Owners who are out all day want their cat or dog fed, amused and watched at home. They need an indoor wheeled pet companion robot. It follows the pet about, plays with two moving arms, drops dry food as it goes, and sends picture and sound to a phone. The arm ends must change without tools, so that dealers can sell further toys.

Pets lean on it, paw at it and try to reach the food, so it has to stand firm and keep its store shut. No tongue or child's finger may reach a moving feeder part, and everything that touches food must come out to be washed. An adult must be able to carry it by a built-in handhold. No wires may show.

It is a premium product from a specialist maker of pet electronics, sold through dealers who also do repairs. The maker assembles at benches with hand tools and a small press, and has no welding.

| Need | Target or limit |
|---|---|
| Volume | 3,000 a year |
| Size, arms hanging, head level | at most 280 long, 360 wide, 430 mm high |
| Mass | at most 13.5 kg |
| Running time | 4 h at a mean draw of 23 W |
| Speed | at least 0.4 m/s |
| Floor strips and rug edges | 5 mm high |
| Steady push by a pet | 20 N at 300 mm height, from any side, all wheels staying down |
| Stairs | stops from full speed before a wheel goes over |
| Food | at least 350 ml, pieces of 6 to 10 mm |
| Pull on the food door | stays shut at 40 N |
| Arms | reach at least 150 mm, 100 g at the tip |
| Head | turns 50° each way, looks up 20° |
| Existing dock | two contacts 40 mm apart, 44 mm above the floor, at the rear; 16.8 V, 2 A |

The designer's answer:

**What the pet does to the robot**

Three loads shape the design: a 20 N push at 300 mm, a 40 N pull on the food door, and tugs on the arms. I use 12 kg for carrying and wheel loads. The listed pieces add up to about 10.3 kg, so I use that lower figure for tipping.

**1. Weight low down, in metal.** A moulded chassis with everything else on it would come to about 5.5 kg. The line from a drive wheel to a rear castor lies 78 mm from the centre of mass, so that robot would tip sideways at 5.5 × 9.81 × 78/300 = 14 N. A zinc base and a frame of 4 mm steel raise this to 10.3 × 9.81 × 78/300 = 26 N. The metal is structure and ballast in one.

**2. Big wheels in front, castors behind.** Two driven 80 mm wheels stand 44 mm ahead of the shoulders, and two trailing castors carry the rear. Driven wheels amidships would need a castor in front, and its small roller would meet every strip first. A third castor hangs 4.6 mm off the floor between wheels and rear castors. It takes a higher edge before the pan, 20 mm up, can ground on it.

At 120 rpm the speed is π × 0.08 × 2 = 0.5 m/s. About 37% of the weight, 44 N, rests on the rear rollers of 12.5 mm radius. To pull them up a 5 mm step takes 44 × 10/7.5 = 59 N. The wheels give 2 × 1.5/0.04 = 75 N at peak torque, if they grip.

**3. A gearbox that carries no weight.** Each wheel runs on two 6802 bearings on a hollow steel stub, and the motor shaft passes through it. The shaft's flat would press on plastic with about 1,500/1.1/(1.66 × 6) = 137 MPa at 1.5 N·m. A sintered steel hexagon, 12 mm across flats, therefore spreads the torque into the ABS hub at about 4 MPa.

**4. Stopping at the stairs.** The front drop sensors lead the wheel axis by 55 mm. Braking at 3 m/s² takes 0.5²/(2 × 3) = 42 mm, plus a few for reaction; at 4 m/s² the castors would be about to lift. Astern the robot keeps to 0.15 m/s. A sprung rear band feels obstacles behind; ahead, the range sensor and camera must see them.

**Arms and head that a pet can pull**

**5. One two-axis unit, used three times.** Both shoulders and the neck need two axes and cables through the middle. A servo on the first axis would force the cables round the outside. I put it 31.5 mm to one side, geared 30 to 33, and leave a 19.5 mm bore for cables with their plugs on. Two 6705 bearings take tugs past the gears. They sit only 8.5 mm apart, so a 50 N tug at the lift axis loads the outer one with 50 × 59.5/8.5 = 350 N, and a sideways one at the tip of a level arm with about 1,380 N. The second figure is above a 6705's static rating of about 840 N, so the shoulders need stronger bearings or a wider spacing. The second servo lies across, in a steel bracket.

An arm held level needs 0.1 × 9.81 × 0.175 for the payload and about 0.3 × 9.81 × 0.08 for itself, 0.41 N·m in all. The lift is limited to 1.0 N·m and the swing to 1.5, both under the servo's 2.9 N·m stall, to spare paws. The head, about 0.75 kg with its mass up to 40 mm off the tilt axis, needs 0.3 of the 0.6 N·m allowed. There are no brakes, so the head and arms can sink when power is off.

**Food out, tongues kept out**

**6. A drawer in the chest.** The head occupies the top, so the store slides out forward with its hatch. The bin holds 75 × 80 × 52 mm, or 312 ml, and the funnel below it about 90 ml more.

**7. A pocket rotor.** A screw feeder would pinch kibble and wouldn't portion it. Four pockets 14.5 mm across pass under a silicone wiper to a hole, and a 37° chute leads out. A light grille in the chute swings out for food and shuts against a tongue.

**8. Gears that meet when the drawer shuts.** The motor stays under the deck, so that the drawer is free of wires. It hangs from a sprung slide, which gives way if tooth meets tooth. A collar on the pinion runs on the rotor's drum and sets the centres at 46.5 mm. At 0.6 N·m the teeth push apart with 0.6/0.033 × tan 20° = 6.6 N, which the spring has to exceed.

**Power**

**9. Four cells in series.** The dock's 16.8 V fits four lithium cells in series, here each doubled. With cells of 3.4 Ah the 14.4 V, 6.8 Ah pack holds 98 Wh. It sits behind the rear hatch under a steel hood, held by foam. The charging contacts lie in the rear band at the given height.

**How it is made at 3,000 a year**

- **Base:** zinc die casting; only the castor seats are bored and the bumper guides drilled.
- **Frame:** S235 steel, laser-cut, bent and zinc plated. Press tools wouldn't pay. Tabs in slots hold the plates square for screwing, as there is no welding.
- **Skins and arms:** moulded PC-ABS (wheel and neck covers ABS), 2.5 mm thick on the body, with drafted bosses and parting lines on seams.
- **Food parts:** PP for hopper, tray, chute and flap; acetal for the rotor.
- **Bearing housings and castor forks:** PA6-GF30, moulded. The housings' seats are sized in one set-up so that they line up.
- **Joint gears:** sintered steel. Spigots and stubs are turned.
- **Bought:** servos, gearmotors, bearings, battery, latch, scanner, camera, display and computer.

**Cables.** Board leads drop through two grommeted windows in the deck to wheels and sensors. Arm and head leads pass the hollow joints, twist along the axis, and end in slack loops.

**Order of assembly**

1. Fit castors, skirts, bumper and sensors to the base.
2. Lay down the left upright with its drives. Stand the deck, bridge and back plate in its slots, add the right upright, and screw up.
3. Set the frame on the base's two pegs and screw it from below; add the battery hood.
4. Fit wheels, panels, covers and shells, then the battery and rear hatch.
5. Build the arms, then the neck and head.
6. Drop in the chute and flap, and slide in the food drawer.

For service, the drawer and chute come out through the chest, and the battery through four plugged screws. The cheek caps on the arms have square hooks that can't be pulled off, so the dealers' repair kit for an arm holds two new caps.

**Check against the brief**

| Target | Verdict |
|---|---|
| Volume | Processes suit 3,000 a year; not costed |
| Size | Met: 252 × 325 × 390 mm |
| Mass | Met: rated 12 kg, or 13.2 kg with ballast; to be weighed |
| 4 h at 23 W | Met with a new pack, 14.4 × 6.8/23 = 4.3 h; to be tested. Cells of 3.2 Ah would give 4.0 h and no reserve, and a plain diode in the charging path would keep the pack a little short of full, so an ideal-diode circuit takes its place. An aged pack will miss 4 h once it has lost 6% of its capacity. Must it reach 4 h too? That takes a bigger bay |
| Speed | Met: 0.5 m/s |
| 5 mm strips | To be tested: the wheels need a grip coefficient of about 0.8, or 0.9 with the ballast, which also takes 71 of their 75 N. If they slip or stall, the rear castors must get larger rollers |
| 20 N push | Met from the side: 26 N, or about 22 N at the worst castor and arm position. From the front 27 N with trailing castors, but narrowly missed, at 19 N, just after driving astern. Missed from behind: the castors lift at about 16 N, and the robot rocks some 20° onto its nose. Ballast low down, 25 mm behind the centre of mass, must bring it to 13.2 kg, which lifts the 16 N to 16 × 13.2/10.3 + 2.9 × 9.81 × 25/300 = 22.9 N, or 20.4 N with both arms held forward and 100 g at each tip, and the 19 N to 22 N, or 20.5 N with the same arms held back. That is close enough to be tested by pushing; room for the ballast has to be worked out, and a strip then takes about 71 N |
| Stairs | To be tested. At 3 m/s² it stops in 42 mm, with 13 mm left for reaction |
| Food | Met for volume, about 400 ml, and for size, with pockets of 14.5 mm for 10 mm pieces; how food slides down the funnel's 40° front is to be tested |
| Door, 40 N | The latch holds 150 N, but the tray's hook wall sees about 20 MPa; to be tested |
| Arms | Met for reach, 175 mm, and for holding 100 g; missed for a 50 N sideways tug at the tip of a level arm, which would dent the bearings' races. Stronger or wider-spaced bearings must go in; room for them has to be worked out |
| Head | Met: 60° each way, 25° up |
| Dock | Met: contacts 40 mm apart, 44 mm up |
| Tool-free arm ends | Met: a button on a spring tongue |
| Following the pet, picture and sound to a phone | Not shown: camera, microphones and Wi-Fi are in the model, but the software has to be written and tried with pets |
| Fingers and tongues | The grille shuts against them, and the latch's switch stops the feeder when the drawer is out; to be tested |
| Washing | Drawer, chute and flap come out. Missed at the outlet's rim, which is part of the front shell and has to be wiped in place. It must become a mouthpiece that clips in from inside once the chute is out, so that no dog can pull it off and swallow it, for one more mould; room for its clips beside the chute has to be worked out |
| No wires showing | Met with the arms hanging. Missed with an arm raised level: its lead can be seen from below in a 4 mm slot of the shoulder. The lead must instead cross into the arm through a curved slot in the shoulder's flank, which the arm's cheek covers at every angle; room for its slack has to be checked |
| Handhold | A lipped recess on two M4 screws into the back plate; carrying 130 N by it is to be tested, with a proof load of four times the ballasted weight, 4 × 13.2 × 9.81 = 518 N |

The wheels are unsprung, so one can slip on a rug; a gyro then keeps the heading. Doing without springs keeps the base simple and stiff, but one wheel alone gives only about 37 N, too little for a strip. It stays open until tried on rug edges; if the robot sticks there, the wheels must be sprung.

The model that follows doesn't have the ballast, the mouthpiece, the new slot for the arms' leads or the shoulders' new bearing arrangement yet. I hold back its release until all four are in it and the table's tests are passed.

design.py (build123d, millimetres) builds the pieces and their assembly, and ends with product, the parts list, where each made piece names the folder of its shop programs. Its other words: bodies: what moves as one, the first standing still; joins: how the copies of a body hold; joints: a tree, each at 0 in the pose drawn; stops: copies that meet at the end of a range; couples: gears, screws, belts and cables; followers: pushed along until they touch; rolls: how it runs on the floor; springs: their two ends; cables: drawn only; order: each copy with the way it comes from, and how far; show: about six seconds of the product at work; along: threaded on before the wire is fixed; yearly: how many are made in a year; spec: the ratings, loads, sizes and flows of such a product; drives: what moves each axis; tools: tool points with their payload. Part 1 of 4:

FILE: design.py
import math
from bisect import bisect
from functools import cache

from build123d import *

# The robot faces -x; x = 0 is the shoulder axis, and its left side is -y.

# ---------------------------------------------------------------- sizes
WALL, SEAM, DRAFT = 2.5, 0.3, 0.6  # shells
SHUT, ROOT = 4, 1.2  # lean of faces where a mould's halves shut on each other, and radius between two walls
GATE_ROOM, GATE_IN = 0.6, 1.2  # room for the stub of a gate, and how far under the skin the front shell's gate begins
PILOT, CLEAR, BOSS = 2.3, 3.4, 6  # for 2.9 thread-forming screws
PLATE, SHEET = 4, 2  # frame plate and bracket sheet, each bent to a radius of its thickness
SIDES = (-1, 1)
X, Y, Z = Vector(1, 0, 0), Vector(0, 1, 0), Vector(0, 0, 1)

# Body: z, front, rear, half width, fullness of the front and of the rear (2 is an ellipse)
BODY_ROWS = [(0, 106, 130, 114, 6.5, 5.4), (28, 114.5, 129.5, 114, 6, 5.3), (45, 119.7, 129, 113.5, 5.3, 5), (60, 122.5, 128.8, 112.5, 4.8, 4.8),
             (75, 123, 128.4, 111.5, 4.4, 4.5), (100, 121.3, 126.5, 109, 3.9, 4.2), (130, 117.8, 122.3, 106, 3.4, 3.7), (160, 112, 114.8, 102, 2.9, 3.1),
             (180, 107, 108, 99, 2.6, 2.8), (200, 100.7, 100.3, 95.5, 2.45, 2.6), (220, 93.6, 92.4, 91, 2.4, 2.5), (300, 62, 56, 68, 2.4, 2.5)]
ROOF_Z, SKIRT_Z, NOSE_Z, NECK_R = 244.3, 23.5, 28.5, 37.3
SHOULDER_Y, SHOULDER_Z, SHOULDER_R = 110, 200, 37
PANEL_X, ARCH_R, ARCH_Y = 48, 48, 112
PANEL_CROWN, PANEL_RISE, PANEL_SLANT = (35, 229), 72, Vector(0, 100, 80)  # the side panel's arch: its top as (y, z), its height, and the way it is cut
BARB, BARB_Y = 1.3, (109.6, 110.25)  # catch of the wheel cover
HATCH_W, HATCH_Z = 105, (70, 200)
OUTLET_Z, WINDOW_Z, SPEAKER_Z, SPEAKER_X = 56, 37, 216.5, -80
REAR_HATCH_X, REAR_HATCH_Z, PLUG_Y, PLUG_Z, PLUG_D = 78.5, (70, 130), 94.5, (78, 122), 7
WELL = 3  # floor of the rear hatch's wells
HANDLE_Z, SWITCH_Z, SWITCH_X = 196, 221, 84
GRIP_Z = 203  # lower edge of the handle's lip
SLIT_Z, SKIRT_TOP, BUMPER_X = (63.6, 66.5), 68, 68.5
RECESS_X, RECESS_Z, RECESS_W = 128.5, (33, 56.5), 72
BUMPER_TRAVEL, POST_Y, POST_Z, LUG_X, SPRING = 2.5, 40, 52, (105, 110), 15
CONTACT_Y, CONTACT_Z, CONTACT_X = 20, 44, RECESS_X - 3  # the contacts, and the seats of their nuts
OVAL_X, OVAL_Z, OVAL = -33, 139, (20, 30)
OVAL_FLOOR = 96

# Base and running gear
BASE_Z, FLOOR_Z, LEDGE_Z, FOOT_Z = 20, 25, (26, 31), 27
WHEEL_X, WHEEL_R, WHEEL_Y, WHEEL_W, RIM_R, TREAD = -44, 40, 76, 22, 32, 22
NOSE_X = WHEEL_X - ARCH_R - SEAM / 2
DRIVER, DRIVER_Z = 12, (11, 18.5)  # hexagon across flats, and its place in the hub
WHEEL_ROOM = 0.5  # between the stub's shoulder and the wheel's bearings
ROLLER_R, ROLLER_W, TRAIL = 12.5, 16, 12
CASTORS = [(73, -65, 0), (73, 65, 0), (22, 0, 4.6)]
CASTOR_SEAT_Z = 32.5  # underside of the 626 bearing
CASTOR_ROOF, CASTOR_RIM_GAP = 1.5, 0.8  # the well's roof below the bearing, and the fork's rim below that roof
CASTOR_SEAT, HUB_SEAT, JOINT_SEAT = 18.98, 23.95, 31.96  # press seats for 626 (19 N7), 6802 and 6705 bearings
STEM_D, STUB_D, SPIGOT_D = 5.97, 14.98, 24.98  # sliding fits in the same bearings
STEM_HEAD, STEM_KNURL, STEM_TIP = (12, 1.6), (8, 6.5), 13.6  # across and long; the tip is measured from the shoulder
SKIRT_TABS = {"cover": [(WHEEL_X - 43.6, 96), (WHEEL_X + 43.6, 96)], "panel": [(26, 101)], "skirt": [(55, 101)]}
RIBS = [(-66, 0, 4.8, 74, 24, 57), (-22, 0, 4.8, 74, 24, 46), (58, 0, 4.8, 84, 24, 46), (104, 0, 4.8, 66, 24, 37),  # x, y, long, wide, foot, top
        *((x, s * y, *sizes) for x, y, *sizes in ((18, 34.2, 80, 4.8, 24, 45), (25, 72, 50, 4.8, 24, 53), (42, 94, 72, 4.8, 30, 53), (-96.5, 52, 4.8, 32, 24, 56)) for s in SIDES)]
SCANNER_X, SCANNER_Z, SCANNER_EAR = 88, 38, 23.5
DROP_SENSORS = [(x, s * y, z) for x, y, z in ((-99.5, 84, NOSE_Z), (112, 77, 33)) for s in SIDES]  # ahead of the wheels and behind the castors
RANGE_SCREWS, PILOT_DEPTH = [(-104, -27), (-104, 27)], 6
BUMP_SENSOR, BUMP_EAR, FLAG_GAP = (116.5, 0, 33), 11, 0.5  # below the guides, so that a low push trips it by tilting the bumper; at rest the flag ends this far before the beam
SENSOR_POSTS = [*((SCANNER_X, s * SCANNER_EAR, SCANNER_Z) for s in SIDES), *((x, y, LEDGE_Z[1]) for x, y in RANGE_SCREWS), *((BUMP_SENSOR[0], s * BUMP_EAR, BUMP_SENSOR[2]) for s in SIDES),
                *((x, y - math.copysign(10, y), z) for x, y, z in DROP_SENSORS)]

# Steel frame; its holes as (x, z) on an upright or (y, z) on a cross plate
FRAME_Y, DECK_Z, BRIDGE_X, BACK_X, FRONT_X = 63, 78, -70, 75.5, -100
FEET = [(-92, -68), (-20, 38)]
FOOT_HOLES, FOOT_Y, FOOT_PEG_X = (-86, -74, -12, 30), 48, 9
TABS = {"deck": [(-52, -38), (48, 62)], "bridge": [(-20, -13), (13, 20)], "back plate": [(126, 135), (181, 190)]}  # from and to, along each cross plate's edge
TAB_PLAY = {"deck": 0.1, "bridge": 0.6, "back plate": 0.1}  # at each end of a tab; the bridge's tabs set only its height, and its screws set it fore and aft
DECK_WINDOWS, DECK_WINDOW = [(28, -34), (28, 34)], (16, 22)
DECK_HOLES = [(x, 58.5) for x in FOOT_HOLES]
BRIDGE_HOLES, BACK_HOLES = [(-34, 198), (34, 198)], [(55, 148), (55, 168)]
CHEST_SCREWS, FLANK_SCREW = [(-46, 206), (46, 206)], (78, 100)
HANDLE_SCREWS, WING_SCREWS = [(-33, HANDLE_Z), (33, HANDLE_Z)], [(-80, 88), (80, 88)]
CABLE_CLIPS, CLIP_DROP = [(12, -38), (12, 38)], 7  # under the bridge, for the arms' cables
BOARD, BOARD_Z, BOARD_X = (114, 80), 161, 65.5
BOARD_HOLES = [(a * 48, b * 35) for a in SIDES for b in SIDES]
SOCKETS = {"battery": (-37, -35), "thermistor": (-25, -35), "dock": (-16, -35), "feeder": (-3, -35), "right wheel": (14, -35), "left wheel": (34, -35),
           "left drop": (53, -26), "left tail": (53, -16.5), "scanner": (53, -6), "range": (53, 5.5), "index": (53, 16), "speaker": (53, 25),
           "right drop": (-53, -26), "right tail": (-53, -16.5), "bump": (-53, -7), "barrier": (-53, 2.5), "lock": (-53, 14),
           "right arm": (-37.5, 35.5), "switch": (-10, 35.5), "neck": (5, 35.5), "head": (21, 35.5), "left arm": (37.5, 35.5)}
BATTERY, BATTERY_X, BATTERY_PLUG, PLUG_BODY = (70, 75, 38), 46, (54, 97), (8, 16)
HOOD_GAP, FOAM = 2, (30, 18, 3)  # the pack squeezes the foam by a third
HOOD_X = BATTERY_X - HOOD_GAP - SHEET
HOOD_SCREWS = [(x, s * 50) for x in (88, 100) for s in SIDES]
STUB_SHOULDER = WHEEL_Y - WHEEL_ROOM - FRAME_Y - PLATE
MOTOR_DROP, MOTOR_HOLES, STUB_HOLES = 7, [(-13.4, -0.75), (13.4, -0.75), (0, 22.5)], [(0, -13.4), (0, 13.4)]  # 37 mm gearbox, M3 on a circle of 31

# Feeder
ROTOR_X, MODULE, ROTOR_TEETH, PINION_TEETH, POCKET_R, POCKET_D = -55.5, 1.5, 44, 18, 19.5, 14.5
CENTRES = MODULE * (ROTOR_TEETH + PINION_TEETH) / 2
PINION_X, DRUM_D, MAGNET_R = ROTOR_X + CENTRES, 61.6, 8.5
TRAY_Z, HOPPER, HOPPER_TOP, THROAT_X = 92, (79, 84), 192, -65
TRAY_GATE = (ROTOR_X - HOPPER[0] / 2 + 0.5, 28)
TRAY_SCREWS, WELL_Z = [(ROTOR_X + a * 29.5, b * 30) for a in SIDES for b in SIDES], TRAY_Z + 20
HATCH_SCREWS, EAR_X = [(s * 46.5, z) for s in SIDES for z in (112, 176)], -84.5
RAIL_Y, RAIL_HOLES = 50.5, (-26, 26)
FEED_MOTOR_HOLES, FEED_MOTOR_Z, FEED_SHAFT = [(x, s * 9) for x in (-6, 27) for s in SIDES], DECK_Z - PLATE - 0.3, 18.5
SLIDE_TRAVEL, SLIDE_SPRING, SLIDE_SPRING_Z = (-1, 4), 17, 84
SLIDE_SEAT = HOOD_X - SLIDE_SPRING - PINION_X  # from the pinion to the seat of the slide's spring
SLEEVE_D, SLIDE_SLEEVE = 5, 6
CHUTE_SLOPE, CHUTE_LIP, CHUTE_W, CHUTE_PEGS = 37, (-117.3, OUTLET_Z - 8.5), 30.4, [(-66, -8), (-66, 8)]
CHUTE_TOP = TRAY_Z - 2.3
CHUTE_SIDE = [(CHUTE_LIP[0] + 0.8, 43), (CHUTE_LIP[0] - 1.5, 58), (CHUTE_LIP[0] - 2.3, 70), (-99, CHUTE_TOP), (-62.9, CHUTE_TOP), (-63.4, 43)]
FLAP_AT, FLAP = (-92, 88), (29.6, 23, 1.6)  # its hinge as (x, z); wide, long and thick
FLAP_BARS, FLAP_BAR = 9, 0.8  # how many bars, and how wide they and the rim are
BARRIER_SCREWS, BEAM_Z, INDEX_SCREW = [(-96, -29), (-96, 29)], 70, (ROTOR_X + 10, -MAGNET_R)
LOCK_X, LOCK_Y, LOCK, TRAY_BACK = -12.5, 30, (30, 27, 9), -18.3
LOCK_SCREWS, STRIKE_SCREWS = [(LOCK_X + 6, LOCK_Y + 16), (LOCK_X + 24, LOCK_Y)], [(LOCK_Y + s * 5, 83.5) for s in SIDES]
WIPER_W, WIPER_Z, FLANGE = 49.6, TRAY_Z + 20, 2.5

# Two-axis unit of each shoulder and of the neck; z runs out from the frame plate
SERVO, SERVO_NOSE, HORN = (24.7, 45.2, 29), 10.1, 4.5
SERVO_HOLES = [(s * 10.25, y) for y in (10, 32.5) for s in SIDES]
HORN_HOLES = [(7, 0), (0, 7), (-7, 0), (0, -7)]
JOINT_MODULE, JOINT_TEETH, HORN_TEETH, GEAR_Z = 1, 33, 30, (2, 8.5)
SERVO_V = JOINT_MODULE * (JOINT_TEETH + HORN_TEETH) / 2  # the first servo lies beside the axis, which is left to the cables
HOUSING_EARS, HOUSING_PEGS = [(s * 25, v) for v in (-14.5, SERVO_V) for s in SIDES], [(-22.5, 15), (22.5, 15)]
UNIT_BEARINGS, SPIGOT_Z, CROSS_Z = (13, 21.5), 30, 74.5
SPIGOT_END, SPIGOT_BORE, SPIGOT_FLATS, GROOVE_Z = -1.2, 19.5, 23, (0.5, 1.8)  # the groove takes a DIN 471 circlip, 25 x 1.2
SPACER = (25.1, 27.5)
BUSH_Z, BUSH_HOLES = (12, 17), [(-1, 2.6), (4, 3.6)]  # place and size of each cable's hole
STOP_R = 25.2  # the end stop, met at 160 degrees each way
SPIGOT_HOLES, DOWELS = [(a * 6, b * 18) for a in SIDES for b in SIDES], [(0, -18), (0, 18)]
DOWEL_HOLE, DOWEL_SLOT = 3.1, 4.1  # the bracket's hole on the first dowel places it, and its slot on the second clocks it

# Arm, about its lift axis
ARM_Y = FRAME_Y + PLATE + CROSS_Z
DISC_R, DISC_Y, KNUCKLE_R, KNUCKLE_X = 35, -31, 18.5, 20
CHEEK_X, CHEEK_R, FORK_Z, FORK_Y = (20.5, 27, 31), 17.5, -45, 21
TUBE_ROWS = [(-96.8, 20.6, 20.6, 2), (-84, 20.8, 20.7, 2), (-71, 21.5, 20.85, 2.05), (-58, 23.7, 21, 2.4), (-45, 26.5, 21.1, 3)]  # z, half sizes, fullness
MODULE_R, MODULE_Z, CAP_Z, TIP_Z = 20.6, -97, -135.5, -175
SLEEVE_VENTS, CAP_VENTS = ([-114.8, -121.7, -128.6], 5.3), ([-148], 16)  # heights and length
VENT_W = 2.1
BUTTON_Z, BUTTON, BULKHEAD_Z = -85, (11, 16), -62
TONGUE_X, TONGUE_Z, CAP_PEG_Z = 23.5, -35, 12.5
HOOK_X, HOOK_Y, HOOK_Z = 17.4, 15.3, -24.5  # where a cheek cap's legs catch
FAN_Z = -135  # face of the fan motor

# Head: x, half width, underside, top, widest line, fullness above and below it
HEAD_FRONT = [(-76, 76, 261.8, 374.3, 306, 2.5, 3.3), (-67, 80.5, 260.6, 381, 306, 2.5, 3.3), (-56, 84.3, 259.7, 384.4, 306, 2.5, 3.4),
              (-40, 88.3, 258.5, 384.8, 307, 2.5, 3.5), (-20, 91, 257.5, 385.1, 308, 2.5, 3.6), (0, 92, 256.7, 385.4, 308, 2.5, 3.6)]
HEAD_REAR = [HEAD_FRONT[-1], (15, 91.3, 258.6, 385.2, 308, 2.5, 3.5), (30, 88.5, 261.8, 384.8, 309, 2.5, 3.3), (43, 83.5, 266.6, 381.3, 310, 2.5, 3.1),
             (54, 75.5, 273.8, 372, 311, 2.4, 2.9), (63, 63.5, 283.2, 357.5, 312, 2.4, 2.7), (69, 47, 294.5, 340, 313, 2.3, 2.4), (71.7, 28, 303.5, 325, 313, 2.2, 2.2), (72.4, 10, 309.5, 317, 313, 2, 2)]
FACE, FACE_X, FACE_RISE, BROW = (78, 262.3, 375, 306, 2.5, 3.3), -65, 5.5, (331, 362, 13.6)
CAMERA_Z, LAMP_Y, DISPLAY_Z = 347, 24, 302.5
EAR_AT, EAR_R, EAR_HALF, EAR_LEAN = (4.2, 62.7, 359.5), 30.5, 19.6, 40
TILT_Z, NECK_Z, NECK_SHIFT = 292, 255.5, 3
BRIDGE_Z = TILT_Z - CROSS_Z
HEAD_FRAME_X, HEAD_FRAME_Z, GROMMET_Z = (-46, 42), 314, 361
FACE_SCREWS = [(s * y, z) for y, z in ((50, 344), (38, 362)) for s in SIDES]
SKULL_SCREWS, CAMERA_SCREWS = [(-18, 332), (18, 332)], [(-34, CAMERA_Z), (34, CAMERA_Z)]
COMPUTER_HOLES, EAR_SCREW = [(s * 29, z) for s in SIDES for z in (326, 352)], (-9.5, 0, 6.3)


# ---------------------------------------------------------------- features
def lean(length, draft=DRAFT):
    return length * math.tan(math.radians(draft))


def peg(at, way, d, length, draft=DRAFT):
    """A boss, or the core pin of a hole: d across where it starts, narrowing along its way."""
    plane = Plane(origin=at, z_dir=way)
    return Solid.make_cone(d / 2, d / 2 - lean(length, draft), length, plane) if draft else Solid.make_cylinder(d / 2, length, plane)


def slab(x0, x1, y0, y1, z0, z1):
    return Solid.make_box(abs(x1 - x0), abs(y1 - y0), abs(z1 - z0), Plane((min(x0, x1), min(y0, y1), min(z0, z1))))


def oblong(wide, high, r=0):
    with BuildSketch() as sketch:
        if not r:
            Rectangle(wide, high)
        elif r < min(wide, high) / 2 - 1e-6:
            RectangleRounded(wide, high, r)
        else:
            SlotOverall(max(wide, high), min(wide, high), rotation=90 * (high > wide))
    return sketch.sketch.face()


def pad(at, way, wide, high, length, r=0, draft=DRAFT):
    """A drafted pad, rib or pocket. Wide runs along x, or along y where the pad's own way is x."""
    plane, less = Plane(origin=at, x_dir=Y if Vector(way).X else X, z_dir=way), lean(length, draft)
    ends = plane * oblong(wide, high, r), plane.offset(length) * oblong(wide - 2 * less, high - 2 * less, r and r - less)
    return Solid.make_loft([end.outer_wire() for end in ends], ruled=True) if draft else Solid.extrude(ends[0], plane.z_dir * length)


def eased(shape, way, r=ROOT):
    """A pocket's form, rounded all round the end that lies furthest that way."""
    return shape.fillet(r, shape.faces().sort_by(Axis((0, 0, 0), way))[-1].edges())


def figure(points):
    """A plane figure through (u, v) corners; a third number rounds that corner."""
    with BuildSketch() as sketch:
        with BuildLine():
            Polyline([p[:2] for p in points], close=True)
        make_face()
        for u, v, r in (p for p in points if len(p) > 2):
            fillet(sketch.vertices().sort_by_distance((u, v, 0))[0], r)
    return sketch.sketch.face()


def turned(points, plane=Plane.XY, arc=360):
    """A figure of (radius, height) corners, revolved about the plane's normal."""
    return plane * Solid.revolve(Plane.XZ * figure(points), arc, Axis.Z)


def prism(points, plane, length):
    return Solid.extrude(plane * figure(points), plane.z_dir * length)


def angle(corner, along, length, web, leg, reach, t):
    """A flange with its bend: corner is the sharp outer corner, web and leg the ways in which the two sheets run from it."""
    plane = Plane(origin=corner, x_dir=web, z_dir=Vector(web).cross(leg))
    with BuildSketch() as section:
        with Locations((2 * t, 2 * t)):
            Circle(2 * t)
            Circle(t, mode=Mode.SUBTRACT)
        Rectangle(2 * t, 2 * t, align=Align.MIN, mode=Mode.INTERSECT)
        with Locations((0, 2 * t)):
            Rectangle(t, reach - 2 * t, align=Align.MIN)
    return Solid.extrude(plane * section.sketch.face(), Vector(along) * length)


def both(*shapes):
    return [*shapes, *(shape.mirror(Plane.XZ) for shape in shapes)]


def gear(teeth, wide, module=MODULE, backlash=0.25, less=0.06):
    """Involute spur teeth of 20 degrees with a tooth on +x; each gear of a pair gives half of the backlash, and less is the draft."""
    pitch = module * teeth / 2
    base, wires = pitch * math.cos(math.radians(20)), []
    roll = lambda r: math.tan(a := math.acos(min(base / r, 1))) - a
    for z, thin in ((0, 0), (wide, less)):
        root, tip, edges = pitch - 1.25 * module - thin, pitch + module - thin, []
        half = lambda r: (math.pi * module / 2 - backlash / 2 - 2.2 * thin) / (2 * pitch) + roll(pitch) - roll(r)
        at = lambda k, side, r: (r * math.cos(a := 2 * math.pi * k / teeth + side * half(r)), r * math.sin(a), z)
        radii = [max(base, root) + (tip - max(base, root)) * f for f in (0, 0.15, 0.4, 0.7, 1)]
        for k in range(teeth):
            edges += [Edge.make_spline([at(k, side, r) for r in radii]) for side in SIDES]
            edges += [Edge.make_line(at(k, -1, tip), at(k, 1, tip)), Edge.make_line(at(k, 1, root), at(k + 1, -1, root))]
            edges += [Edge.make_line(at(k, side, root), at(k, side, base)) for side in SIDES if root < base]
        wires.append(Wire(edges))
    return Solid.make_loft(wires, ruled=True) if less else Solid.extrude(Face(wires[0]), Z * wide)


def d_shaft(z, length, play=0):
    """A motor's 6 mm shaft with its flat at 5.5."""
    return peg((0, 0, z), Z, 6 + play, length, 0) - slab(2.5 + play / 2, 4, -4, 4, z - 1, z + length + 1)


# ---------------------------------------------------------------- skins
def row_at(rows, at):
    """The sizes between two rows, on curves that never overshoot them."""
    k = min(max(bisect([r[0] for r in rows], at) - 1, 0), len(rows) - 2)
    step = rows[k + 1][0] - rows[k][0]
    t, sizes = (at - rows[k][0]) / step, []
    for i in range(1, len(rows[0])):
        p, q, r = ((rows[j + 1][i] - rows[j][i]) / (rows[j + 1][0] - rows[j][0]) for j in (max(k - 1, 0), k, min(k + 1, len(rows) - 2)))
        start, end = (2 * a * b / (a + b) if a * b > 0 else 0 for a, b in ((p, q), (q, r)))
        sizes.append(rows[k][i] + step * (q * t * t * (3 - 2 * t) + t * (1 - t) * ((1 - t) * start - t * end)))
    return sizes


def blend(a, b, size):
    """The lesser of two distances, with a fillet of that size where they meet."""
    return min(a, b) - max(size - abs(a - b), 0) ** 3 / (6 * size * size)


def off_body(x, y, z):
    """How far a point lies outside the body: the bell, its roof, a cone for each shoulder and a pad for each wheel arch."""
    front, rear, half, n_front, n_rear = row_at(BODY_ROWS, z)
    length, n = (front, n_front) if x < 0 else (rear, n_rear)
    bell = ((abs(x / length) ** n + abs(y / half) ** n) ** (1 / n) - 1) * half
    trunk = -blend(-bell, ROOF_Z - math.hypot(x, y / 2) / 50 - z, 34)
    inward = SHOULDER_Y - abs(y)
    shoulder = -blend(SHOULDER_R + inward / 4 - math.hypot(x, z - SHOULDER_Z + inward / 6), inward + 18, 20)
    arch = -blend(ARCH_R + 7 - math.hypot(x - WHEEL_X, max(z - WHEEL_R, 0)), ARCH_Y - abs(y), 14)
    return blend(blend(trunk, shoulder, 10 + 30 * min(max((ROOF_Z - z) / 45, 0), 1)), arch, 12)


def on_body(start, way, depth=0):
    """Where a line from inside meets the body's skin, or lies that deep under it."""
    near, far = 0, 170
    for _ in range(22):
        mid = (near + far) / 2
        near, far = (mid, far) if off_body(*(s + w * mid for s, w in zip(start, way))) < 0 else (near, mid)
    point = Vector(start) + Vector(way) * near
    return point - body_normal(point) * depth


def body_normal(point):
    return Vector(*(off_body(*(point + way / 2)) - off_body(*(point - way / 2)) for way in (X, Y, Z))).normalized()


@cache
def body_net():
    """Half sections of the body: level ones up to the chest, then a fan over the shoulders to the neck."""
    fan = [(z, 0) for z in range(10, 170, 10)] + [(170, math.radians(up)) for up in range(0, 73, 4)]
    turns = [math.radians(t + 12 * math.sin(math.radians(2 * t))) for t in range(0, 181, 4)]
    points = [[on_body((0, 0, z), (math.cos(t) * math.cos(up), math.sin(t) * math.cos(up), math.sin(up))) for t in turns] for z, up in fan]
    return [[(p, body_normal(p)) for p in line] for line in points]


def lofted(lines):
    """A smooth solid, symmetric about y = 0, through half sections that start and end on that plane."""
    wires = []
    for line in lines:
        ways = [Y * (line[1] - line[0]).length, -Y * (line[-1] - line[-2]).length]
        half = Edge.make_spline(line, ways, parameters=list(range(len(line))), scale=False)
        wires.append(Wire([half, half.mirror(Plane.XZ).reversed()]))
    return Solid.make_loft(wires)


@cache
def body_skin(depth=0):
    lines = [[p - n * depth for p, n in line] for line in body_net()]
    for k in (0, -1):
        lines[k] = [Vector(p.X, p.Y, lines[k][0].Z) for p in lines[k]]
    return lofted(lines)


def half_oval(x, half, low, high, mid, above, below, count=24):
    """Points from the top of a head section round its right side to the underside."""
    points = []
    for k in range(count + 1):
        s, c = math.sin(math.pi * k / count), math.cos(math.pi * k / count)
        n, rise = (above, high - mid) if c > 0 else (below, mid - low)
        r = (abs(s) ** n + abs(c) ** n) ** (-1 / n)
        points.append(Vector(x, round(half * r * s, 9), mid + rise * r * c))
    return points


def sunk(lines, depth):
    """Half sections that run along x, moved that deep into their own surface; the first and the last stay flat."""
    moved = []
    for i, line in enumerate(lines):
        ring = [Vector(line[1].X, -line[1].Y, line[1].Z), *line, Vector(line[-2].X, -line[-2].Y, line[-2].Z)]
        along = [b - a for a, b in zip(lines[max(i - 1, 0)], lines[min(i + 1, len(lines) - 1)])]
        moved.append([p - way.cross(ring[k + 2] - ring[k]).normalized() * depth for k, (p, way) in enumerate(zip(line, along))])
    for k in (0, -1):
        moved[k] = [Vector(moved[k][0].X, p.Y, p.Z) for p in moved[k]]
    return moved


@cache
def head_skin(side, depth=0):
    """The front (-1) or rear (1) half of the head; it runs 6 past the seam."""
    rows = HEAD_REAR if side > 0 else HEAD_FRONT
    seam = HEAD_REAR[0]
    past = (-6 * side, seam[1] + 0.2, seam[2] - 0.3, seam[3] + 0.1, *seam[4:])
    if side > 0:
        steps = [(k, *row) for k, row in enumerate(rows)]
        sections = [past, *(row_at(steps, k / 3) for k in range(3 * len(rows) - 2))]
    else:
        sections = [*((x, *row_at(rows, x)) for x in range(rows[0][0], 1, 4)), past]
    return lofted(sunk([half_oval(*section) for section in sections], depth))


def head_section(x, inset, rows=HEAD_REAR[0][1:]):
    half, low, high, *rest = rows
    flat = [half_oval(x + k, half, low, high, *rest) for k in (0, 1)]
    return sunk(flat, inset)[0]


@cache
def face_skin(depth=0):
    """The black face: rings from its rim, over the rounded edge and the brow, to the flat in front of the display."""
    rim, flat = half_oval(0, *FACE, count=32), half_oval(0, 58, 277, 326, FACE[3], 3, 3.3, count=32)
    rings = [[Vector(FACE_X + 2, p.Y, p.Z) for p in rim]]
    for t in (0.002, 0.012, 0.035, 0.07, 0.11, 0.16, 0.22, 0.29, 0.37, 0.46, 0.55, 0.64, 0.73, 0.82, 0.91, 1):
        edge, ring = math.sqrt(1 - max(1 - t / 0.28, 0) ** 2), []
        for p in (a + (b - a) * t for a, b in zip(rim, flat)):
            up = min(max((p.Z - BROW[0]) / (BROW[1] - BROW[0]), 0), 1)
            brow = BROW[2] * up * up * (3 - 2 * up) * (1 - (p.Y / 88) ** 2)
            ring.append(Vector(FACE_X - edge * (FACE_RISE + brow), p.Y, p.Z))
        rings.append(ring)
    return lofted(sunk(rings[::-1], depth))


# ---------------------------------------------------------------- body shells
def panel_zone(grow):
    """What the right side panel takes of the skin; its arch is cut square to the shoulder's slope."""
    with BuildSketch(Plane.XZ.offset(-PANEL_CROWN[0])) as arch:
        with Locations((0, PANEL_CROWN[1] - PANEL_RISE)):
            Ellipse(PANEL_X + grow, PANEL_RISE + grow, mode=Mode.ADD)
            Rectangle(2 * (PANEL_X + grow), 260, align=(Align.CENTER, Align.MAX))
    return Solid.extrude(arch.sketch.face(), PANEL_SLANT)


def arch_zone(grow):
    return pad((WHEEL_X, 85, WHEEL_R - 50), Y, 2 * (ARCH_R + grow), 2 * (ARCH_R + grow) + 100, 50, ARCH_R + grow, 0)


def neck_hole():
    return peg((0, 0, 230), Z, 2 * NECK_R + 1.4, 30, 0)


def hatch_zone(grow, sill=0):
    low, high = HATCH_Z[0] + sill, HATCH_Z[1] + grow
    return pad((-135, 0, (low + high) / 2), X, HATCH_W + 2 * grow, high - low, 63, 6 + grow, 0)


def rear_hatch_zone(grow, sill=0):
    x, low, high = REAR_HATCH_X, REAR_HATCH_Z[0] - SEAM + sill, REAR_HATCH_Z[1] + grow
    return prism([(x, low, 10), (140, low), (140, high), (x, high, 10)], Plane.XZ.offset(-125), 250)


def chest_mouths(grow):
    """The food outlet and the range sensor's window, each flared to the front."""
    return [pad((x, 0, z), -X, w + 2 * grow, h + 2 * grow, 14, h / 2 + grow, -flare) for x, z, w, h, flare in ((-117, OUTLET_Z, 36, 18, 8), (-111, WINDOW_Z, 38, 9, 8))]


def nose_gate():
    """Where the front shell's gate begins, on the inner half of its lower edge."""
    return on_body((0, 0, NOSE_Z + 0.2), -X) + X * GATE_IN


def gate_pocket(grow=0):
    """A pocket in the base's nose takes that gate's stub."""
    return pad((nose_gate().X + 1.8, 0, NOSE_Z), -Z, 4 + 2 * grow, 9 + 2 * grow, GATE_ROOM + grow, 1 + grow, SHUT)


def handle_pocket(grow):
    return eased(pad((BACK_X + 3 - grow, 0, HANDLE_Z), X, 84 + 2 * grow, 26 + 2 * grow, 45, 10 + grow, -2), -X, ROOT + grow)


def over_grip():
    """All that lies above the lower edge of the handle's lip; the mould's halves shut on this slope."""
    return prism([(70, GRIP_Z - lean(28, SHUT)), (126, GRIP_Z + lean(28, SHUT)), (126, 230), (70, 230)], Plane.XZ.offset(-60), 120)


def finger_room(grow, depth):
    """Behind the lip the fingertips hook upward; the mould's core forms it through the pocket's floor."""
    with BuildPart() as room:
        add(pad((102, 0, HANDLE_Z), -X, 80 + 2 * grow, 26.4 + 2 * grow, 30, 8 + grow, -DRAFT) & over_grip())
        add(body_skin(depth), mode=Mode.INTERSECT)
        if not grow:
            fillet([edge for edge in edges(Select.NEW) if edge.center().Z > GRIP_Z + 1], ROOT)
    return room.part


def recess(grow=0):
    """The sunk field round the charging contacts."""
    return pad((RECESS_X - grow, 0, sum(RECESS_Z) / 2), X, RECESS_W + 2 * grow, RECESS_Z[1] - RECESS_Z[0] + 2 * grow, 4, 4 + grow, -3)


def oval_pocket(grow):
    return pad((OVAL_X, OVAL_FLOOR - grow, OVAL_Z), Y, OVAL[0] - 0.3 + 2 * grow, OVAL[1] - 0.3 + 2 * grow, 20, OVAL[0] / 2 - 0.15 + grow, -1)


def skirt_tab(x, y, wide=8.4):
    """A foot that lies under the base's ledge, with its screw hole."""
    high = LEDGE_Z[0] + lean(ARCH_Y - y - 7) - SKIRT_Z
    return pad((x, ARCH_Y, SKIRT_Z + high / 2), -Y, wide, high, ARCH_Y - y + 4.5) - peg((x, y, 20), Z, CLEAR, 10, 0)


def strut(x, z):
    return pad((x, 110.8, z), -Y, 10, 2.2, 110.7 - FRAME_Y - PLATE)  # it takes a knock on a cover to the upright


@cache
def make_front_shell():
    bosses = [(Vector(BRIDGE_X, y, z), 16) for y, z in CHEST_SCREWS] + [(Vector(FRONT_X, s * FLANK_SCREW[0], FLANK_SCREW[1]), 9.7) for s in SIDES]
    speaker = Vector(SPEAKER_X, 0, SPEAKER_Z)
    with BuildPart() as room:
        add(body_skin(WALL))
        add([peg(at, -X, BOSS, 35, -DRAFT) for at, _ in bosses], mode=Mode.SUBTRACT)
        add(turned([(14.1, -2), (15.6, -2), (15.9, 25), (12.7, 25), (13, 0), (14.1, 0)], Plane(origin=speaker, z_dir=-X)), mode=Mode.SUBTRACT)  # speaker seat
        add(chest_mouths(1.6)[1], mode=Mode.SUBTRACT)
    with BuildPart() as shell:
        add(body_skin())
        add(slab(-140, -SEAM / 2, -130, 130, NOSE_Z + 0.2, 260), mode=Mode.INTERSECT)
        add(room.part, mode=Mode.SUBTRACT)
        add(both(panel_zone(SEAM / 2)), mode=Mode.SUBTRACT)
        add([*both(arch_zone(SEAM / 2)), hatch_zone(0), neck_hole()], mode=Mode.SUBTRACT)
        add([*chest_mouths(0), *(peg(at, -X, PILOT + 0.1, deep) for at, deep in bosses)], mode=Mode.SUBTRACT)
        with BuildSketch(Plane.YZ.offset(-110)):
            with Locations([(6 * (k - (count - 1) / 2), SPEAKER_Z + 6.2 * row) for row, count in ((-1, 3), (0, 4), (1, 3)) for k in range(count)]):
                SlotOverall(5.5, 2, rotation=90)
        extrude(amount=27, mode=Mode.SUBTRACT)
    return shell.part


@cache
def make_rear_shell():
    plugs = [Vector(REAR_HATCH_X, s * PLUG_Y, z) for s in SIDES for z in PLUG_Z]
    with BuildPart() as room:
        add(body_skin(WALL))
        add(handle_pocket(3), mode=Mode.SUBTRACT)
        fillet(edges(Select.NEW), ROOT)
        add(peg((SWITCH_X - 3, 0, SWITCH_Z), X, 19, 25, -DRAFT), mode=Mode.SUBTRACT)
        add(both(slab(BACK_X, REAR_HATCH_X + 4, 73, 120, PLUG_Z[0] - 4, PLUG_Z[1] + 4)), mode=Mode.SUBTRACT)  # webs for the hatch screws
        fillet(edges(Select.NEW).sort_by(Axis.X)[:2], ROOT)
        add([peg(at - X, -X, BOSS + 0.2, 7) for at in plugs], mode=Mode.SUBTRACT)
        add(prism([(74, 60), (135, 60), (135, 69.2), (74, 68.5)], Plane.XZ.offset(-125), 250) - body_skin(8), mode=Mode.SUBTRACT)  # lip over the slit
    with BuildPart() as shell:
        add(body_skin())
        add(prism([(SEAM / 2, SKIRT_TOP + SEAM / 2), (73.3, SKIRT_TOP + SEAM / 2), (73.3, SLIT_Z[1] + 0.3), (135, SLIT_Z[1] - 0.3), (135, 260), (SEAM / 2, 260)], Plane.XZ.offset(-130), 260), mode=Mode.INTERSECT)
        add(room.part, mode=Mode.SUBTRACT)
        add([*both(panel_zone(SEAM / 2)), rear_hatch_zone(SEAM), neck_hole(), eased(peg((SWITCH_X, 0, SWITCH_Z), X, 15, 25, -1), -X, 0.4)], mode=Mode.SUBTRACT)
        add(handle_pocket(0) - (over_grip() & body_skin(1.2)), mode=Mode.SUBTRACT)
        add(finger_room(0, 4.4), mode=Mode.SUBTRACT)
        add([peg((SWITCH_X - 5, 0, SWITCH_Z), X, 12, 8, 0), *(peg(at + X, -X, PILOT + 0.1, 11) for at in plugs)], mode=Mode.SUBTRACT)
        add([peg((BACK_X - 1, y, z), X, d, 5, 0) for holes, d in ((HANDLE_SCREWS, 4.5), (WING_SCREWS, CLEAR)) for y, z in holes], mode=Mode.SUBTRACT)
    return shell.part


def tongue(x0, x1, z0, z1, top, under):
    """A strip that steps down from a panel's edge at x0 and runs on under its neighbour to x1."""
    way = math.copysign(1, x1 - x0)
    strip = (body_skin(1.2) & slab(x0 - 4 * way, x1, 80, 125, z0, z1)) - body_skin(under)
    return strip - (slab(x0, x1 + way, 78, 127, z0 - 1, z1 + 1) - body_skin(top))


@cache
def make_right_panel():
    screw, edge = Vector(OVAL_X, FRAME_Y + PLATE, OVAL_Z), PANEL_X - SEAM / 2
    with BuildPart() as room:
        add(body_skin(WALL))
        add(peg((0, SHOULDER_Y - WALL, SHOULDER_Z), Y, 88, 30, 0), mode=Mode.SUBTRACT)
        fillet(edges(Select.NEW), ROOT)
        add(oval_pocket(1.8), mode=Mode.SUBTRACT)
        add([peg(screw, Y, 10, 28, -DRAFT), skirt_tab(*SKIRT_TABS["panel"][0])], mode=Mode.SUBTRACT)
    with BuildPart() as panel:
        add(body_skin())
        add(panel_zone(-SEAM / 2) & slab(-60, 60, 40, 135, SKIRT_Z, 260), mode=Mode.INTERSECT)
        add(room.part, mode=Mode.SUBTRACT)
        add([arch_zone(SEAM / 2), oval_pocket(0), turned([(0, -6), (28, -6), (28.2, 3), (29.9, 3), (30, 0), (45, 0), (45, 30), (0, 30)], Plane(origin=(0, SHOULDER_Y, SHOULDER_Z), x_dir=-Z, z_dir=Y))], mode=Mode.SUBTRACT)
        add([peg(screw + Y * WALL, Y, 6.6, 30, -DRAFT), peg(screw - Y, Y, CLEAR, 5, 0)], mode=Mode.SUBTRACT)
        add([slab(OVAL_X + s * 7.7, OVAL_X + s * 9.85, OVAL_FLOOR - 3, OVAL_FLOOR, OVAL_Z - 2.9, OVAL_Z + 2.9) for s in SIDES], mode=Mode.SUBTRACT)  # for the cap's legs
        add([tongue(s * edge, s * (edge + 5), low, 165, WALL + 0.25, 4.3) for s, low in ((-1, 100), (1, 75))])
    return panel.part


@cache
def make_left_panel():
    return mirror(make_right_panel(), Plane.XZ)


def oval_form(inset):
    return pad((OVAL_X, OVAL_FLOOR - 3.5, OVAL_Z), Y, OVAL[0] - 0.35 - 2 * inset, OVAL[1] - 0.35 - 2 * inset, 16, OVAL[0] / 2 - 0.175 - inset)


def oval_slits():
    return [pad((OVAL_X, OVAL_FLOOR - 4, OVAL_Z + s * 3.2), Y, 30, 1.5, 14) for s in SIDES]


@cache
def make_right_oval_cap():
    """Two strips of its skirt are spring legs, whose barbs catch under the pocket's floor and let go when it is prised."""
    barb = [(9.2, -3.5), (9.8, -3.5), (10.3, -2.2), (10.3, -1.9), (9.2, -1.9)]
    with BuildPart() as cap:
        add(body_skin())
        add(oval_form(0), mode=Mode.INTERSECT)
        add(eased(body_skin(1.8) & oval_form(1.15), Y, 0.8), mode=Mode.SUBTRACT)
        add([body_skin(2.8) & slit for slit in oval_slits()], mode=Mode.SUBTRACT)
        add([slab(-60, 0, 90, OVAL_FLOOR, OVAL_Z + s * 3.2, OVAL_Z + s * 20) for s in SIDES], mode=Mode.SUBTRACT)
        add([prism([(OVAL_X + s * x, OVAL_FLOOR + y) for x, y in barb], Plane.XY.offset(OVAL_Z - 2), 4) for s in SIDES])
    return cap.part


@cache
def make_left_oval_cap():
    return mirror(make_right_oval_cap(), Plane.XZ)


def skirt_step(grow):
    top = SLIT_Z[0] + 1.5 + grow
    return prism([(63 - grow, 0), (63 - grow, top, 9 + grow), (90, top), (90, 0)], Plane.XZ.offset(-125), 45)


@cache
def make_right_skirt():
    """It steps down ahead of the bumper's edge and runs on under it."""
    x0, top, across = PANEL_X + SEAM / 2, SKIRT_TOP - SEAM / 2, Plane.XZ.offset(-125)
    with BuildPart() as skirt:
        add(body_skin())
        add(slab(x0, 73, 80, 125, SKIRT_Z, top), mode=Mode.INTERSECT)
        add(skirt_step(0) - body_skin(2.9), mode=Mode.SUBTRACT)
        add(body_skin(4.4), mode=Mode.SUBTRACT)
        add((body_skin(WALL) & prism([(40, 20), (60.8, 20), (61.2, 70), (40, 70)], across, 45)), mode=Mode.SUBTRACT)
        add(skirt_tab(*SKIRT_TABS["skirt"][0]) & body_skin(1.2))
        add(strut(55, 60))
    return skirt.part


@cache
def make_left_skirt():
    return mirror(make_right_skirt(), Plane.XZ)


@cache
def make_wheel_cover():
    """A dished arch with a hump over the hub, about the wheel's axis on the right side."""
    r, top = ARCH_R - SEAM / 2, WHEEL_R + ARCH_R - SEAM / 2
    profile = [(0, 114.6), (19, 114.2, 7), (23, 108.4), (36, 109.8, 40), (r - 2, 112.8), (r - 1.3, 112.8), (r - 0.07, 111.6), (r, 108.5), (r - 1.9, 108.5), (r - 2, 110.6, 1), (36.3, 107.8, 42), (21.9, 106.2), (17.9, 112.2, 5), (0, 112.6)]
    with BuildPart() as cover:
        with BuildSketch(Plane.XY.offset(WHEEL_R)):
            add(figure(profile))
        revolve(axis=Axis((0, 0, WHEEL_R), -Y), revolution_arc=180)
        with BuildSketch(Plane.XY.offset(WHEEL_R)):
            add([figure(profile), figure(profile).mirror(Plane.YZ)])
        extrude(amount=SKIRT_Z - WHEEL_R)
        add([skirt_tab(x - WHEEL_X, y, 8) & slab(-60, 60, 80, 110.8, 20, 30) for x, y in SKIRT_TABS["cover"]])
        add(prism([(107.4, top - 1.7), (111.6, top - 1.7), (111.6, top + 0.22), (BARB_Y[1], top + 0.22), (BARB_Y[1], top + BARB), (BARB_Y[0], top + BARB), (107.4, top - 0.1)], Plane.YZ.offset(-3), 6))  # catches behind the side panel
        add(strut(0, top - 4.6))
    return cover.part


def ear_face(z, side):
    """Where the front (-1) or rear (1) face of the hopper's side rib lies at that height."""
    return EAR_X + side * (1.7 - lean(HOPPER_TOP - z))


@cache
def make_chest_hatch():
    bosses = [Vector(ear_face(z, -1), y, z) for y, z in HATCH_SCREWS]
    with BuildPart() as hatch:
        add(body_skin())
        add(hatch_zone(-SEAM, GATE_ROOM), mode=Mode.INTERSECT)  # the lower seam is wider, so that the gate's stub passes the sill
        add(body_skin(WALL).cut(*(peg(at, -X, BOSS - 0.2, 42, -DRAFT) for at in bosses)), mode=Mode.SUBTRACT)  # bosses
        add([peg(at, -X, PILOT + 0.2, min(at.X - on_body((0, at.Y, at.Z), -X).X - 5, 26)) for at in bosses], mode=Mode.SUBTRACT)
    return hatch.part


@cache
def make_rear_hatch():
    plugs = [Vector(REAR_HATCH_X, s * PLUG_Y, z) for s in SIDES for z in PLUG_Z]
    with BuildPart() as room:
        add(body_skin(WALL))
        add([peg(at, X, 9.4, 45, -DRAFT) for at in plugs], mode=Mode.SUBTRACT)
        add([pad((BATTERY_X + BATTERY[0] + 0.2, s * 22, DECK_Z + 20), X, 1.3, 28, 20, draft=-DRAFT) for s in SIDES], mode=Mode.SUBTRACT)  # ribs that keep the battery in
    with BuildPart() as hatch:
        add(body_skin())
        add(rear_hatch_zone(0, GATE_ROOM), mode=Mode.INTERSECT)  # the lower seam is wider, so that the gate's stub clears the sill
        add(room.part, mode=Mode.SUBTRACT)
        add([*(peg(at + X * WELL, X, PLUG_D - 0.5, 45, -DRAFT) for at in plugs), *(peg(at - X, X, CLEAR, 5, 0) for at in plugs)], mode=Mode.SUBTRACT)
    return hatch.part


def plug_place(side, z):
    """A plug's z runs out along its well, and its x up the skin's slope."""
    at = on_body((0, side * PLUG_Y, z), X)
    normal = body_normal(at)
    return Plane(origin=at, x_dir=(0, -normal.Y, -normal.Z), z_dir=X), math.degrees(math.acos(normal.X))


def screw_plug(z):
    place, slant = plug_place(1, z)
    low = lean(PLUG_D / 2, slant) + 3
    with BuildPart() as plug:
        add(peg((0, 0, -low), Z, PLUG_D - 0.3 + 2 * lean(place.origin.X - low - REAR_HATCH_X - WELL), 2 * low, -DRAFT))
        split(bisect_by=Plane.XY.rotated((0, -slant, 0)).offset(-0.1), keep=Keep.BOTTOM)
    return plug.part


@cache
def make_lower_plug():
    return screw_plug(PLUG_Z[0])


@cache
def make_upper_plug():
    return screw_plug(PLUG_Z[1])

@cache
def make_bumper():
    posts = [Vector(LUG_X[0], s * POST_Y, POST_Z) for s in SIDES]
    contacts = [Vector(CONTACT_X, s * CONTACT_Y, CONTACT_Z) for s in SIDES]
    with BuildPart() as room:
        add(body_skin(WALL))
        add([*(peg(at, X, 6.2, 25, -DRAFT) for at in posts), *(peg(at, X, 7, 5, -DRAFT) for at in contacts)], mode=Mode.SUBTRACT)
        add([peg(at + X * (LUG_X[1] - LUG_X[0] + SPRING), X, 9, 4, -DRAFT) for at in posts], mode=Mode.SUBTRACT)  # spring seats
        add(both(pad((LUG_X[1] + lean(11) + BUMPER_TRAVEL, POST_Y, POST_Z - 8), X, 1.3, 6, 16, draft=-DRAFT)), mode=Mode.SUBTRACT)  # stops
        add(pad((BUMP_SENSOR[0] + FLAG_GAP, 0, BUMP_SENSOR[2] + 9), X, 1.3, 6, 13, draft=-DRAFT), mode=Mode.SUBTRACT)  # flag for the bump sensor
    with BuildPart() as bumper:
        add(body_skin())
        add(prism([(BUMPER_X, SKIRT_Z + 0.3, 2), (130, SKIRT_Z - 0.3), (130, SLIT_Z[0] + 0.3), (BUMPER_X, SLIT_Z[0] - 0.3, 6)], Plane.XZ.offset(-125), 250), mode=Mode.INTERSECT)
        add(room.part, mode=Mode.SUBTRACT)
        add([*(peg(at, X, PILOT + 0.15, 19) for at in posts), *(peg(at - X, X, 3.2, 8, 0) for at in contacts), recess()], mode=Mode.SUBTRACT)
    return bumper.part


@cache
def make_charging_contact():
    with BuildPart() as contact:
        add(turned([(0, -7), (1.15, -7), (1.5, -6.6), (1.5, 0), (4, 0), (4, 1.3, 0.4), (0, 1.3)]))  # M3
    return contact.part


@cache
def make_bumper_spring():
    with BuildPart() as spring:
        Cylinder(4.3, SPRING, align=(Align.CENTER, Align.CENTER, Align.MIN))
        Hole(3.7)
    return spring.part


# ---------------------------------------------------------------- base and running gear
def wheel_wells():
    return both(pad((WHEEL_X, 103, 15), Z, 2 * WHEEL_R + 2, 61, 20, 3, SHUT), pad((WHEEL_X, 70, 15), Z, 43, 18, 20, 3, SHUT))


@cache
def make_base(guides=True):
    """Die-cast zinc: a ribbed pan with a raised ledge, the dark nose, and a well for each castor."""
    tabs = [(x, s * y) for group in SKIRT_TABS.values() for x, y in group for s in SIDES]
    feet = [(x, s * FOOT_Y) for x in FOOT_HOLES for s in SIDES]
    ledge = [(NOSE_X - 2, 101), (6, 101, 3), (13, 108, 3), (122, 108, 46)]
    with BuildPart() as base:
        with BuildSketch(Plane.XY.offset(LEDGE_Z[0])):
            add(figure([*((x, -y, *r) for x, y, *r in ledge), *ledge[::-1]]))
        extrude(amount=LEDGE_Z[1] - LEDGE_Z[0], taper=2)
        add(body_skin() & slab(-130, NOSE_X, -125, 125, SKIRT_Z, NOSE_Z))
        add(pad((2, 0, LEDGE_Z[0]), -Z, 222, 176, LEDGE_Z[0] - BASE_Z, 30, 14))
        add(pad((2, 0, FLOOR_Z), Z, 210, 164, 10, 24, -14), mode=Mode.SUBTRACT)
        add([turned([(0, BASE_Z), (29.2, BASE_Z), (29.5, LEDGE_Z[0]), (29.2, CASTOR_SEAT_Z + 2.5 + z), (0, CASTOR_SEAT_Z + 2.5 + z)], Plane((x, y, 0))) for x, y, z in CASTORS])
        add([peg((x, y, CASTOR_SEAT_Z + z), Z, 26, 8, 1.5) for x, y, z in CASTORS])
        add([peg((x, y, FLOOR_Z), Z, 12, FOOT_Z - FLOOR_Z, 2) for x, y in feet])
        add([peg((FOOT_PEG_X, -FOOT_Y, FLOOR_Z), Z, 4.2, 5.5, 1.5), pad((FOOT_PEG_X, FOOT_Y, FLOOR_Z), Z, 4.2, 3, 5.5, 1.5, 1.5)])  # a round and a flat peg place the frame
        add([peg((x, y, z), -Z, 10, 3, -1.5) for x, y, z in DROP_SENSORS[2:]])
        add([peg((x, y, z), -Z, 6.5, z - (LEDGE_Z[0] + 1 if x > LUG_X[1] else FLOOR_Z - 1), -1.5) for x, y, z in SENSOR_POSTS])
        add([pad((sum(LUG_X) / 2, s * POST_Y, FLOOR_Z - 1), Z, LUG_X[1] - LUG_X[0] + 2 * lean(POST_Z - FLOOR_Z + 1), 15, POST_Z - FLOOR_Z + 8) for s in SIDES])  # bumper guides
        add([pad((x, y, foot), Z, long, wide, top - foot, draft=1.2) for x, y, long, wide, foot, top in RIBS])
        add(prism([(-125, 19), (-94, 19), (-110, SKIRT_Z - 0.1), (-125, SKIRT_Z - 0.1)], Plane.XZ.offset(-120), 240), mode=Mode.SUBTRACT)
        add(prism([(88, BASE_Z), (88, 19), (118, 19), (118, 23.1)], Plane.XZ.offset(-120), 240), mode=Mode.SUBTRACT)
        add(wheel_wells(), mode=Mode.SUBTRACT)
        add(gate_pocket(), mode=Mode.SUBTRACT)
        for x, y, z in CASTORS:
            seat = CASTOR_SEAT_Z + z
            add(turned([(0, 15), (26, 15), (25.4, seat - CASTOR_ROOF, 1.5), (10, seat - CASTOR_ROOF), (CASTOR_SEAT / 2, seat - 1), (CASTOR_SEAT / 2, seat + 6), (7.6, seat + 6), (7.5, seat + 9), (0, seat + 9)], Plane((x, y, 0))), mode=Mode.SUBTRACT)
        add([turned([(0, 19), (4.4, 19), (4.25, FOOT_Z - PLATE), (2.35, FOOT_Z - PLATE), (2.25, 28), (0, 28)], Plane((x, y, 0))) for x, y in feet], mode=Mode.SUBTRACT)
        add([*(peg((x, y, LEDGE_Z[0]), Z, PILOT + 0.1, 6, 1) for x, y in tabs), *(peg((x, y, z), -Z, PILOT + 0.15, PILOT_DEPTH, 1) for x, y, z in SENSOR_POSTS)], mode=Mode.SUBTRACT)
        add([peg(at, -Z, 7, 7.5, 1) for at in DROP_SENSORS], mode=Mode.SUBTRACT)
        if guides:
            add([peg((LUG_X[0] - 2, s * POST_Y, POST_Z), X, 6.7, 9, 0) for s in SIDES], mode=Mode.SUBTRACT)
    return base.part


def fork_side(inset):
    """The castor fork from the side: a ramp in front, and a square heel behind the axle."""
    return prism([(-19.6, 30), (-19.4, BASE_Z + inset), (0, 6 + inset, 3), (20.1, 6 + inset, 1), (20.4, 30)], Plane.XZ.offset(-15), 30)


@cache
def make_castor_fork():
    """Under a knock from a sill its rim lands on the roof of the well, and so takes the bending off the stem."""
    under, top, bore = CASTOR_SEAT_Z - STEM_KNURL[1], CASTOR_SEAT_Z - 4, STEM_KNURL[0] - 0.05
    rim = CASTOR_SEAT_Z - CASTOR_ROOF - CASTOR_RIM_GAP
    with BuildPart() as fork:
        add(pad((0, 0, top - 1), -Z, 50, 23.4, top - 6.5) & fork_side(0))
        add(turned([(0, under), (24, under), (24, top), (23.6, rim), (21.6, rim), (21.5, top), (8, top), (7.9, CASTOR_SEAT_Z - 0.7), (4.9, CASTOR_SEAT_Z - 0.7), (4.9, CASTOR_SEAT_Z - 0.1), (0, CASTOR_SEAT_Z - 0.1)]))
        add(pad((13, 0, under), -Z, 40, ROLLER_W + 0.6, 22, draft=-DRAFT), mode=Mode.SUBTRACT)
        add(pad((-13.5, 0, top + 1), -Z, 7.6, ROLLER_W + 0.6, 20) & fork_side(2.8), mode=Mode.SUBTRACT)
        add([peg((0, 0, 20), Z, bore, 15, 0), peg((TRAIL, -15, ROLLER_R), Y, 3.95, 30, 0)], mode=Mode.SUBTRACT)
    return fork.part


def stem_outline(thread_d):
    """From the head, past the knurl and the shoulder at z = 0, to the M5 end."""
    (head, thick), (knurl, long) = STEM_HEAD, STEM_KNURL
    return [(0, -long - thick), (head / 2 - 0.3, -long - thick), (head / 2, -long - thick + 0.3), (head / 2, -long), (knurl / 2, -long), (knurl / 2, 0), (STEM_D / 2, 0), (STEM_D / 2, 4.2),
            (thread_d / 2, 4.8), (thread_d / 2, STEM_TIP - 0.4), (thread_d / 2 - 0.4, STEM_TIP), (0, STEM_TIP)]


@cache
def make_castor_stem():
    """Its head lies under the fork, and a lock nut draws its shoulder against the bearing."""
    with BuildPart() as stem:
        with BuildSketch(Plane.XZ):
            add(figure(stem_outline(5)))
        revolve()
    return stem.part


@cache
def make_roller():
    half = ROLLER_W / 2
    with BuildPart() as roller:
        with BuildSketch(Plane.XZ):
            add(figure([(2.1, 0), (2.2, half), (4, half), (4.1, 1.2, ROOT), (9.9, 1.2, ROOT), (10, half - 0.3), (ROLLER_R - 0.1, half - 0.3, 1.5), (ROLLER_R, 0)]))
        revolve()
        mirror(about=Plane.XY)
    return roller.part


@cache
def make_wheel_stub():
    """The wheel's bearings slide on, and come off with the wheel. The motor's shaft passes through and places the wheel; the shoulder stands clear, so that the hub's screw doesn't pull on the gearbox."""
    with BuildPart() as stub:
        with BuildSketch(Plane.XZ):
            add(figure([(3.5, 2.5), (6.05, 2.5), (6.05, 0), (17.5, 0), (17.5, 3), (8.75, 3), (8.75, STUB_SHOULDER), (STUB_D / 2, STUB_SHOULDER), (STUB_D / 2, 18.5), (7, 19), (3.5, 19)]))
        revolve()
        with Locations(MOTOR_HOLES[:2] + STUB_HOLES):
            Hole(CLEAR / 2)
    return stub.part


@cache
def make_wheel_hub():
    w = WHEEL_W
    with BuildPart() as hub:
        with BuildSketch(Plane.XZ):
            add(figure([(0, 11), (10.8, 11), (10.8, 10), (HUB_SEAT / 2, 10), (HUB_SEAT / 2, 0.5), (HUB_SEAT / 2 + 0.5, 0), (14.3, 0), (14.55, w - 2.5, ROOT), (RIM_R - 2.6, w - 2.5, ROOT), (RIM_R - 2.2, 0), (RIM_R + 0.25, 0), (RIM_R, w),
                        (12.1, w), (12, 13.5), (9.1, 13.5), (9, DRIVER_Z[1] + 2), (0, DRIVER_Z[1] + 2)]))
        revolve()
        with PolarLocations(0, 6):
            add(pad((22, 0, w - 2), -Z, 17, 1.7, w - 6))  # ribs
        with PolarLocations(0, 6, 30):
            add(pad((RIM_R + 0.5, 0, 12), -Z, 3, 4, 12, draft=-DRAFT) & peg((0, 0, 0), Z, 2 * RIM_R + 3, 3, 0))  # keys for the tyre
        with BuildSketch(Plane.XY.offset(DRIVER_Z[0])):
            RegularPolygon(DRIVER / 2 + 0.1, 6, major_radius=False)
        extrude(amount=DRIVER_Z[1] - DRIVER_Z[0], taper=DRAFT, mode=Mode.SUBTRACT)
        add(peg((0, 0, 15), Z, CLEAR, 8, 0), mode=Mode.SUBTRACT)
    return hub.part


@cache
def make_wheel_driver():
    """It takes the torque from the shaft's flat, which would crush plastic, and spreads it over the hub's hexagon."""
    with BuildPart() as driver:
        with BuildSketch():
            RegularPolygon(DRIVER / 2 - 0.05, 6, major_radius=False)
            fillet(vertices(), 0.8)
            Circle(1.6, mode=Mode.SUBTRACT)
        extrude(amount=DRIVER_Z[1] - DRIVER_Z[0])
        add(d_shaft(0, 6, 0.06), mode=Mode.SUBTRACT)
    return driver.part


@cache
def make_tyre():
    with BuildPart() as tyre:
        with BuildSketch(Plane.XZ):
            add(figure([(RIM_R - 1, 0), (WHEEL_R - 0.12, 0, 3), (WHEEL_R, WHEEL_W / 2), (WHEEL_R - 0.12, WHEEL_W, 3), (RIM_R - 1, WHEEL_W)]))
        revolve()
        add([make_wheel_hub(), peg((0, 0, 0), Z, 2 * RIM_R - 1, WHEEL_W, 0)], mode=Mode.SUBTRACT)
        for z, way, start in ((0, Z, 0), (WHEEL_W, -Z, 180 / TREAD)):
            with PolarLocations(0, 2 * TREAD):
                add(pad((35.6, 0, z), way, 2, 3.4, 6, draft=1), mode=Mode.SUBTRACT)
            with PolarLocations(0, TREAD, start):
                add(pad((WHEEL_R, 0, z), way, 3, 4.6, 8, draft=1), mode=Mode.SUBTRACT)
    return tyre.part


# ---------------------------------------------------------------- steel frame
def unit_holes(k):
    """The holes that a spigot, its housing and its servo need in a frame plate."""
    housing = [((0, 0), 27), *((p, 3) for p in HOUSING_EARS), *((p, 3.1) for p in HOUSING_PEGS)]
    servo = [((0, 0), 21.4), *((p, 2.2) for p in SERVO_HOLES)]
    return [place * peg((u, v, 1), -Z, d, PLATE + 2, 0) for place, holes in ((unit_plane(k), housing), (servo_place(k), servo)) for (u, v), d in holes]


def servo_place(k):
    """The first servo's axis on the frame plate; in the neck its tail lies to the right, clear of the board."""
    return unit_plane(k).location * Pos(0, SERVO_V, 0) * Rot(0, 0, 90 * (k == 2))


def tab_plane(name):
    """The face that a cross plate's thickness rises from; its x runs along the edges that meet the uprights."""
    return Plane(origin=(BACK_X, 0, 0), x_dir=Z, z_dir=-X) if name == "back plate" else Plane.XY.offset((DECK_Z if name == "deck" else BRIDGE_Z) - PLATE)


def tabs(name):
    """They enter slots in the uprights, which place the cross plate before its screws go in."""
    root, tip = FRAME_Y - 2 * PLATE, FRAME_Y + PLATE - 0.2
    return both(*(prism([(a, root), (b, root), (b, tip - 1), (b - 1, tip), (a + 1, tip), (a, tip - 1)], tab_plane(name), PLATE) for a, b in TABS[name]))


def tab_slots():
    return [tab_plane(name) * slab(a - TAB_PLAY[name], b + TAB_PLAY[name], FRAME_Y - 1, FRAME_Y + PLATE + 1, -0.1, PLATE + 0.1) for name, spans in TABS.items() for a, b in spans]


def unit_plane(k):
    """The left shoulder, the right shoulder and the neck."""
    return Plane(origin=(0, 0, BRIDGE_Z), x_dir=-Y, z_dir=Z) if k == 2 else Plane(origin=(0, SIDES[k] * (FRAME_Y + PLATE), SHOULDER_Z), x_dir=X * SIDES[k], z_dir=Y * SIDES[k])
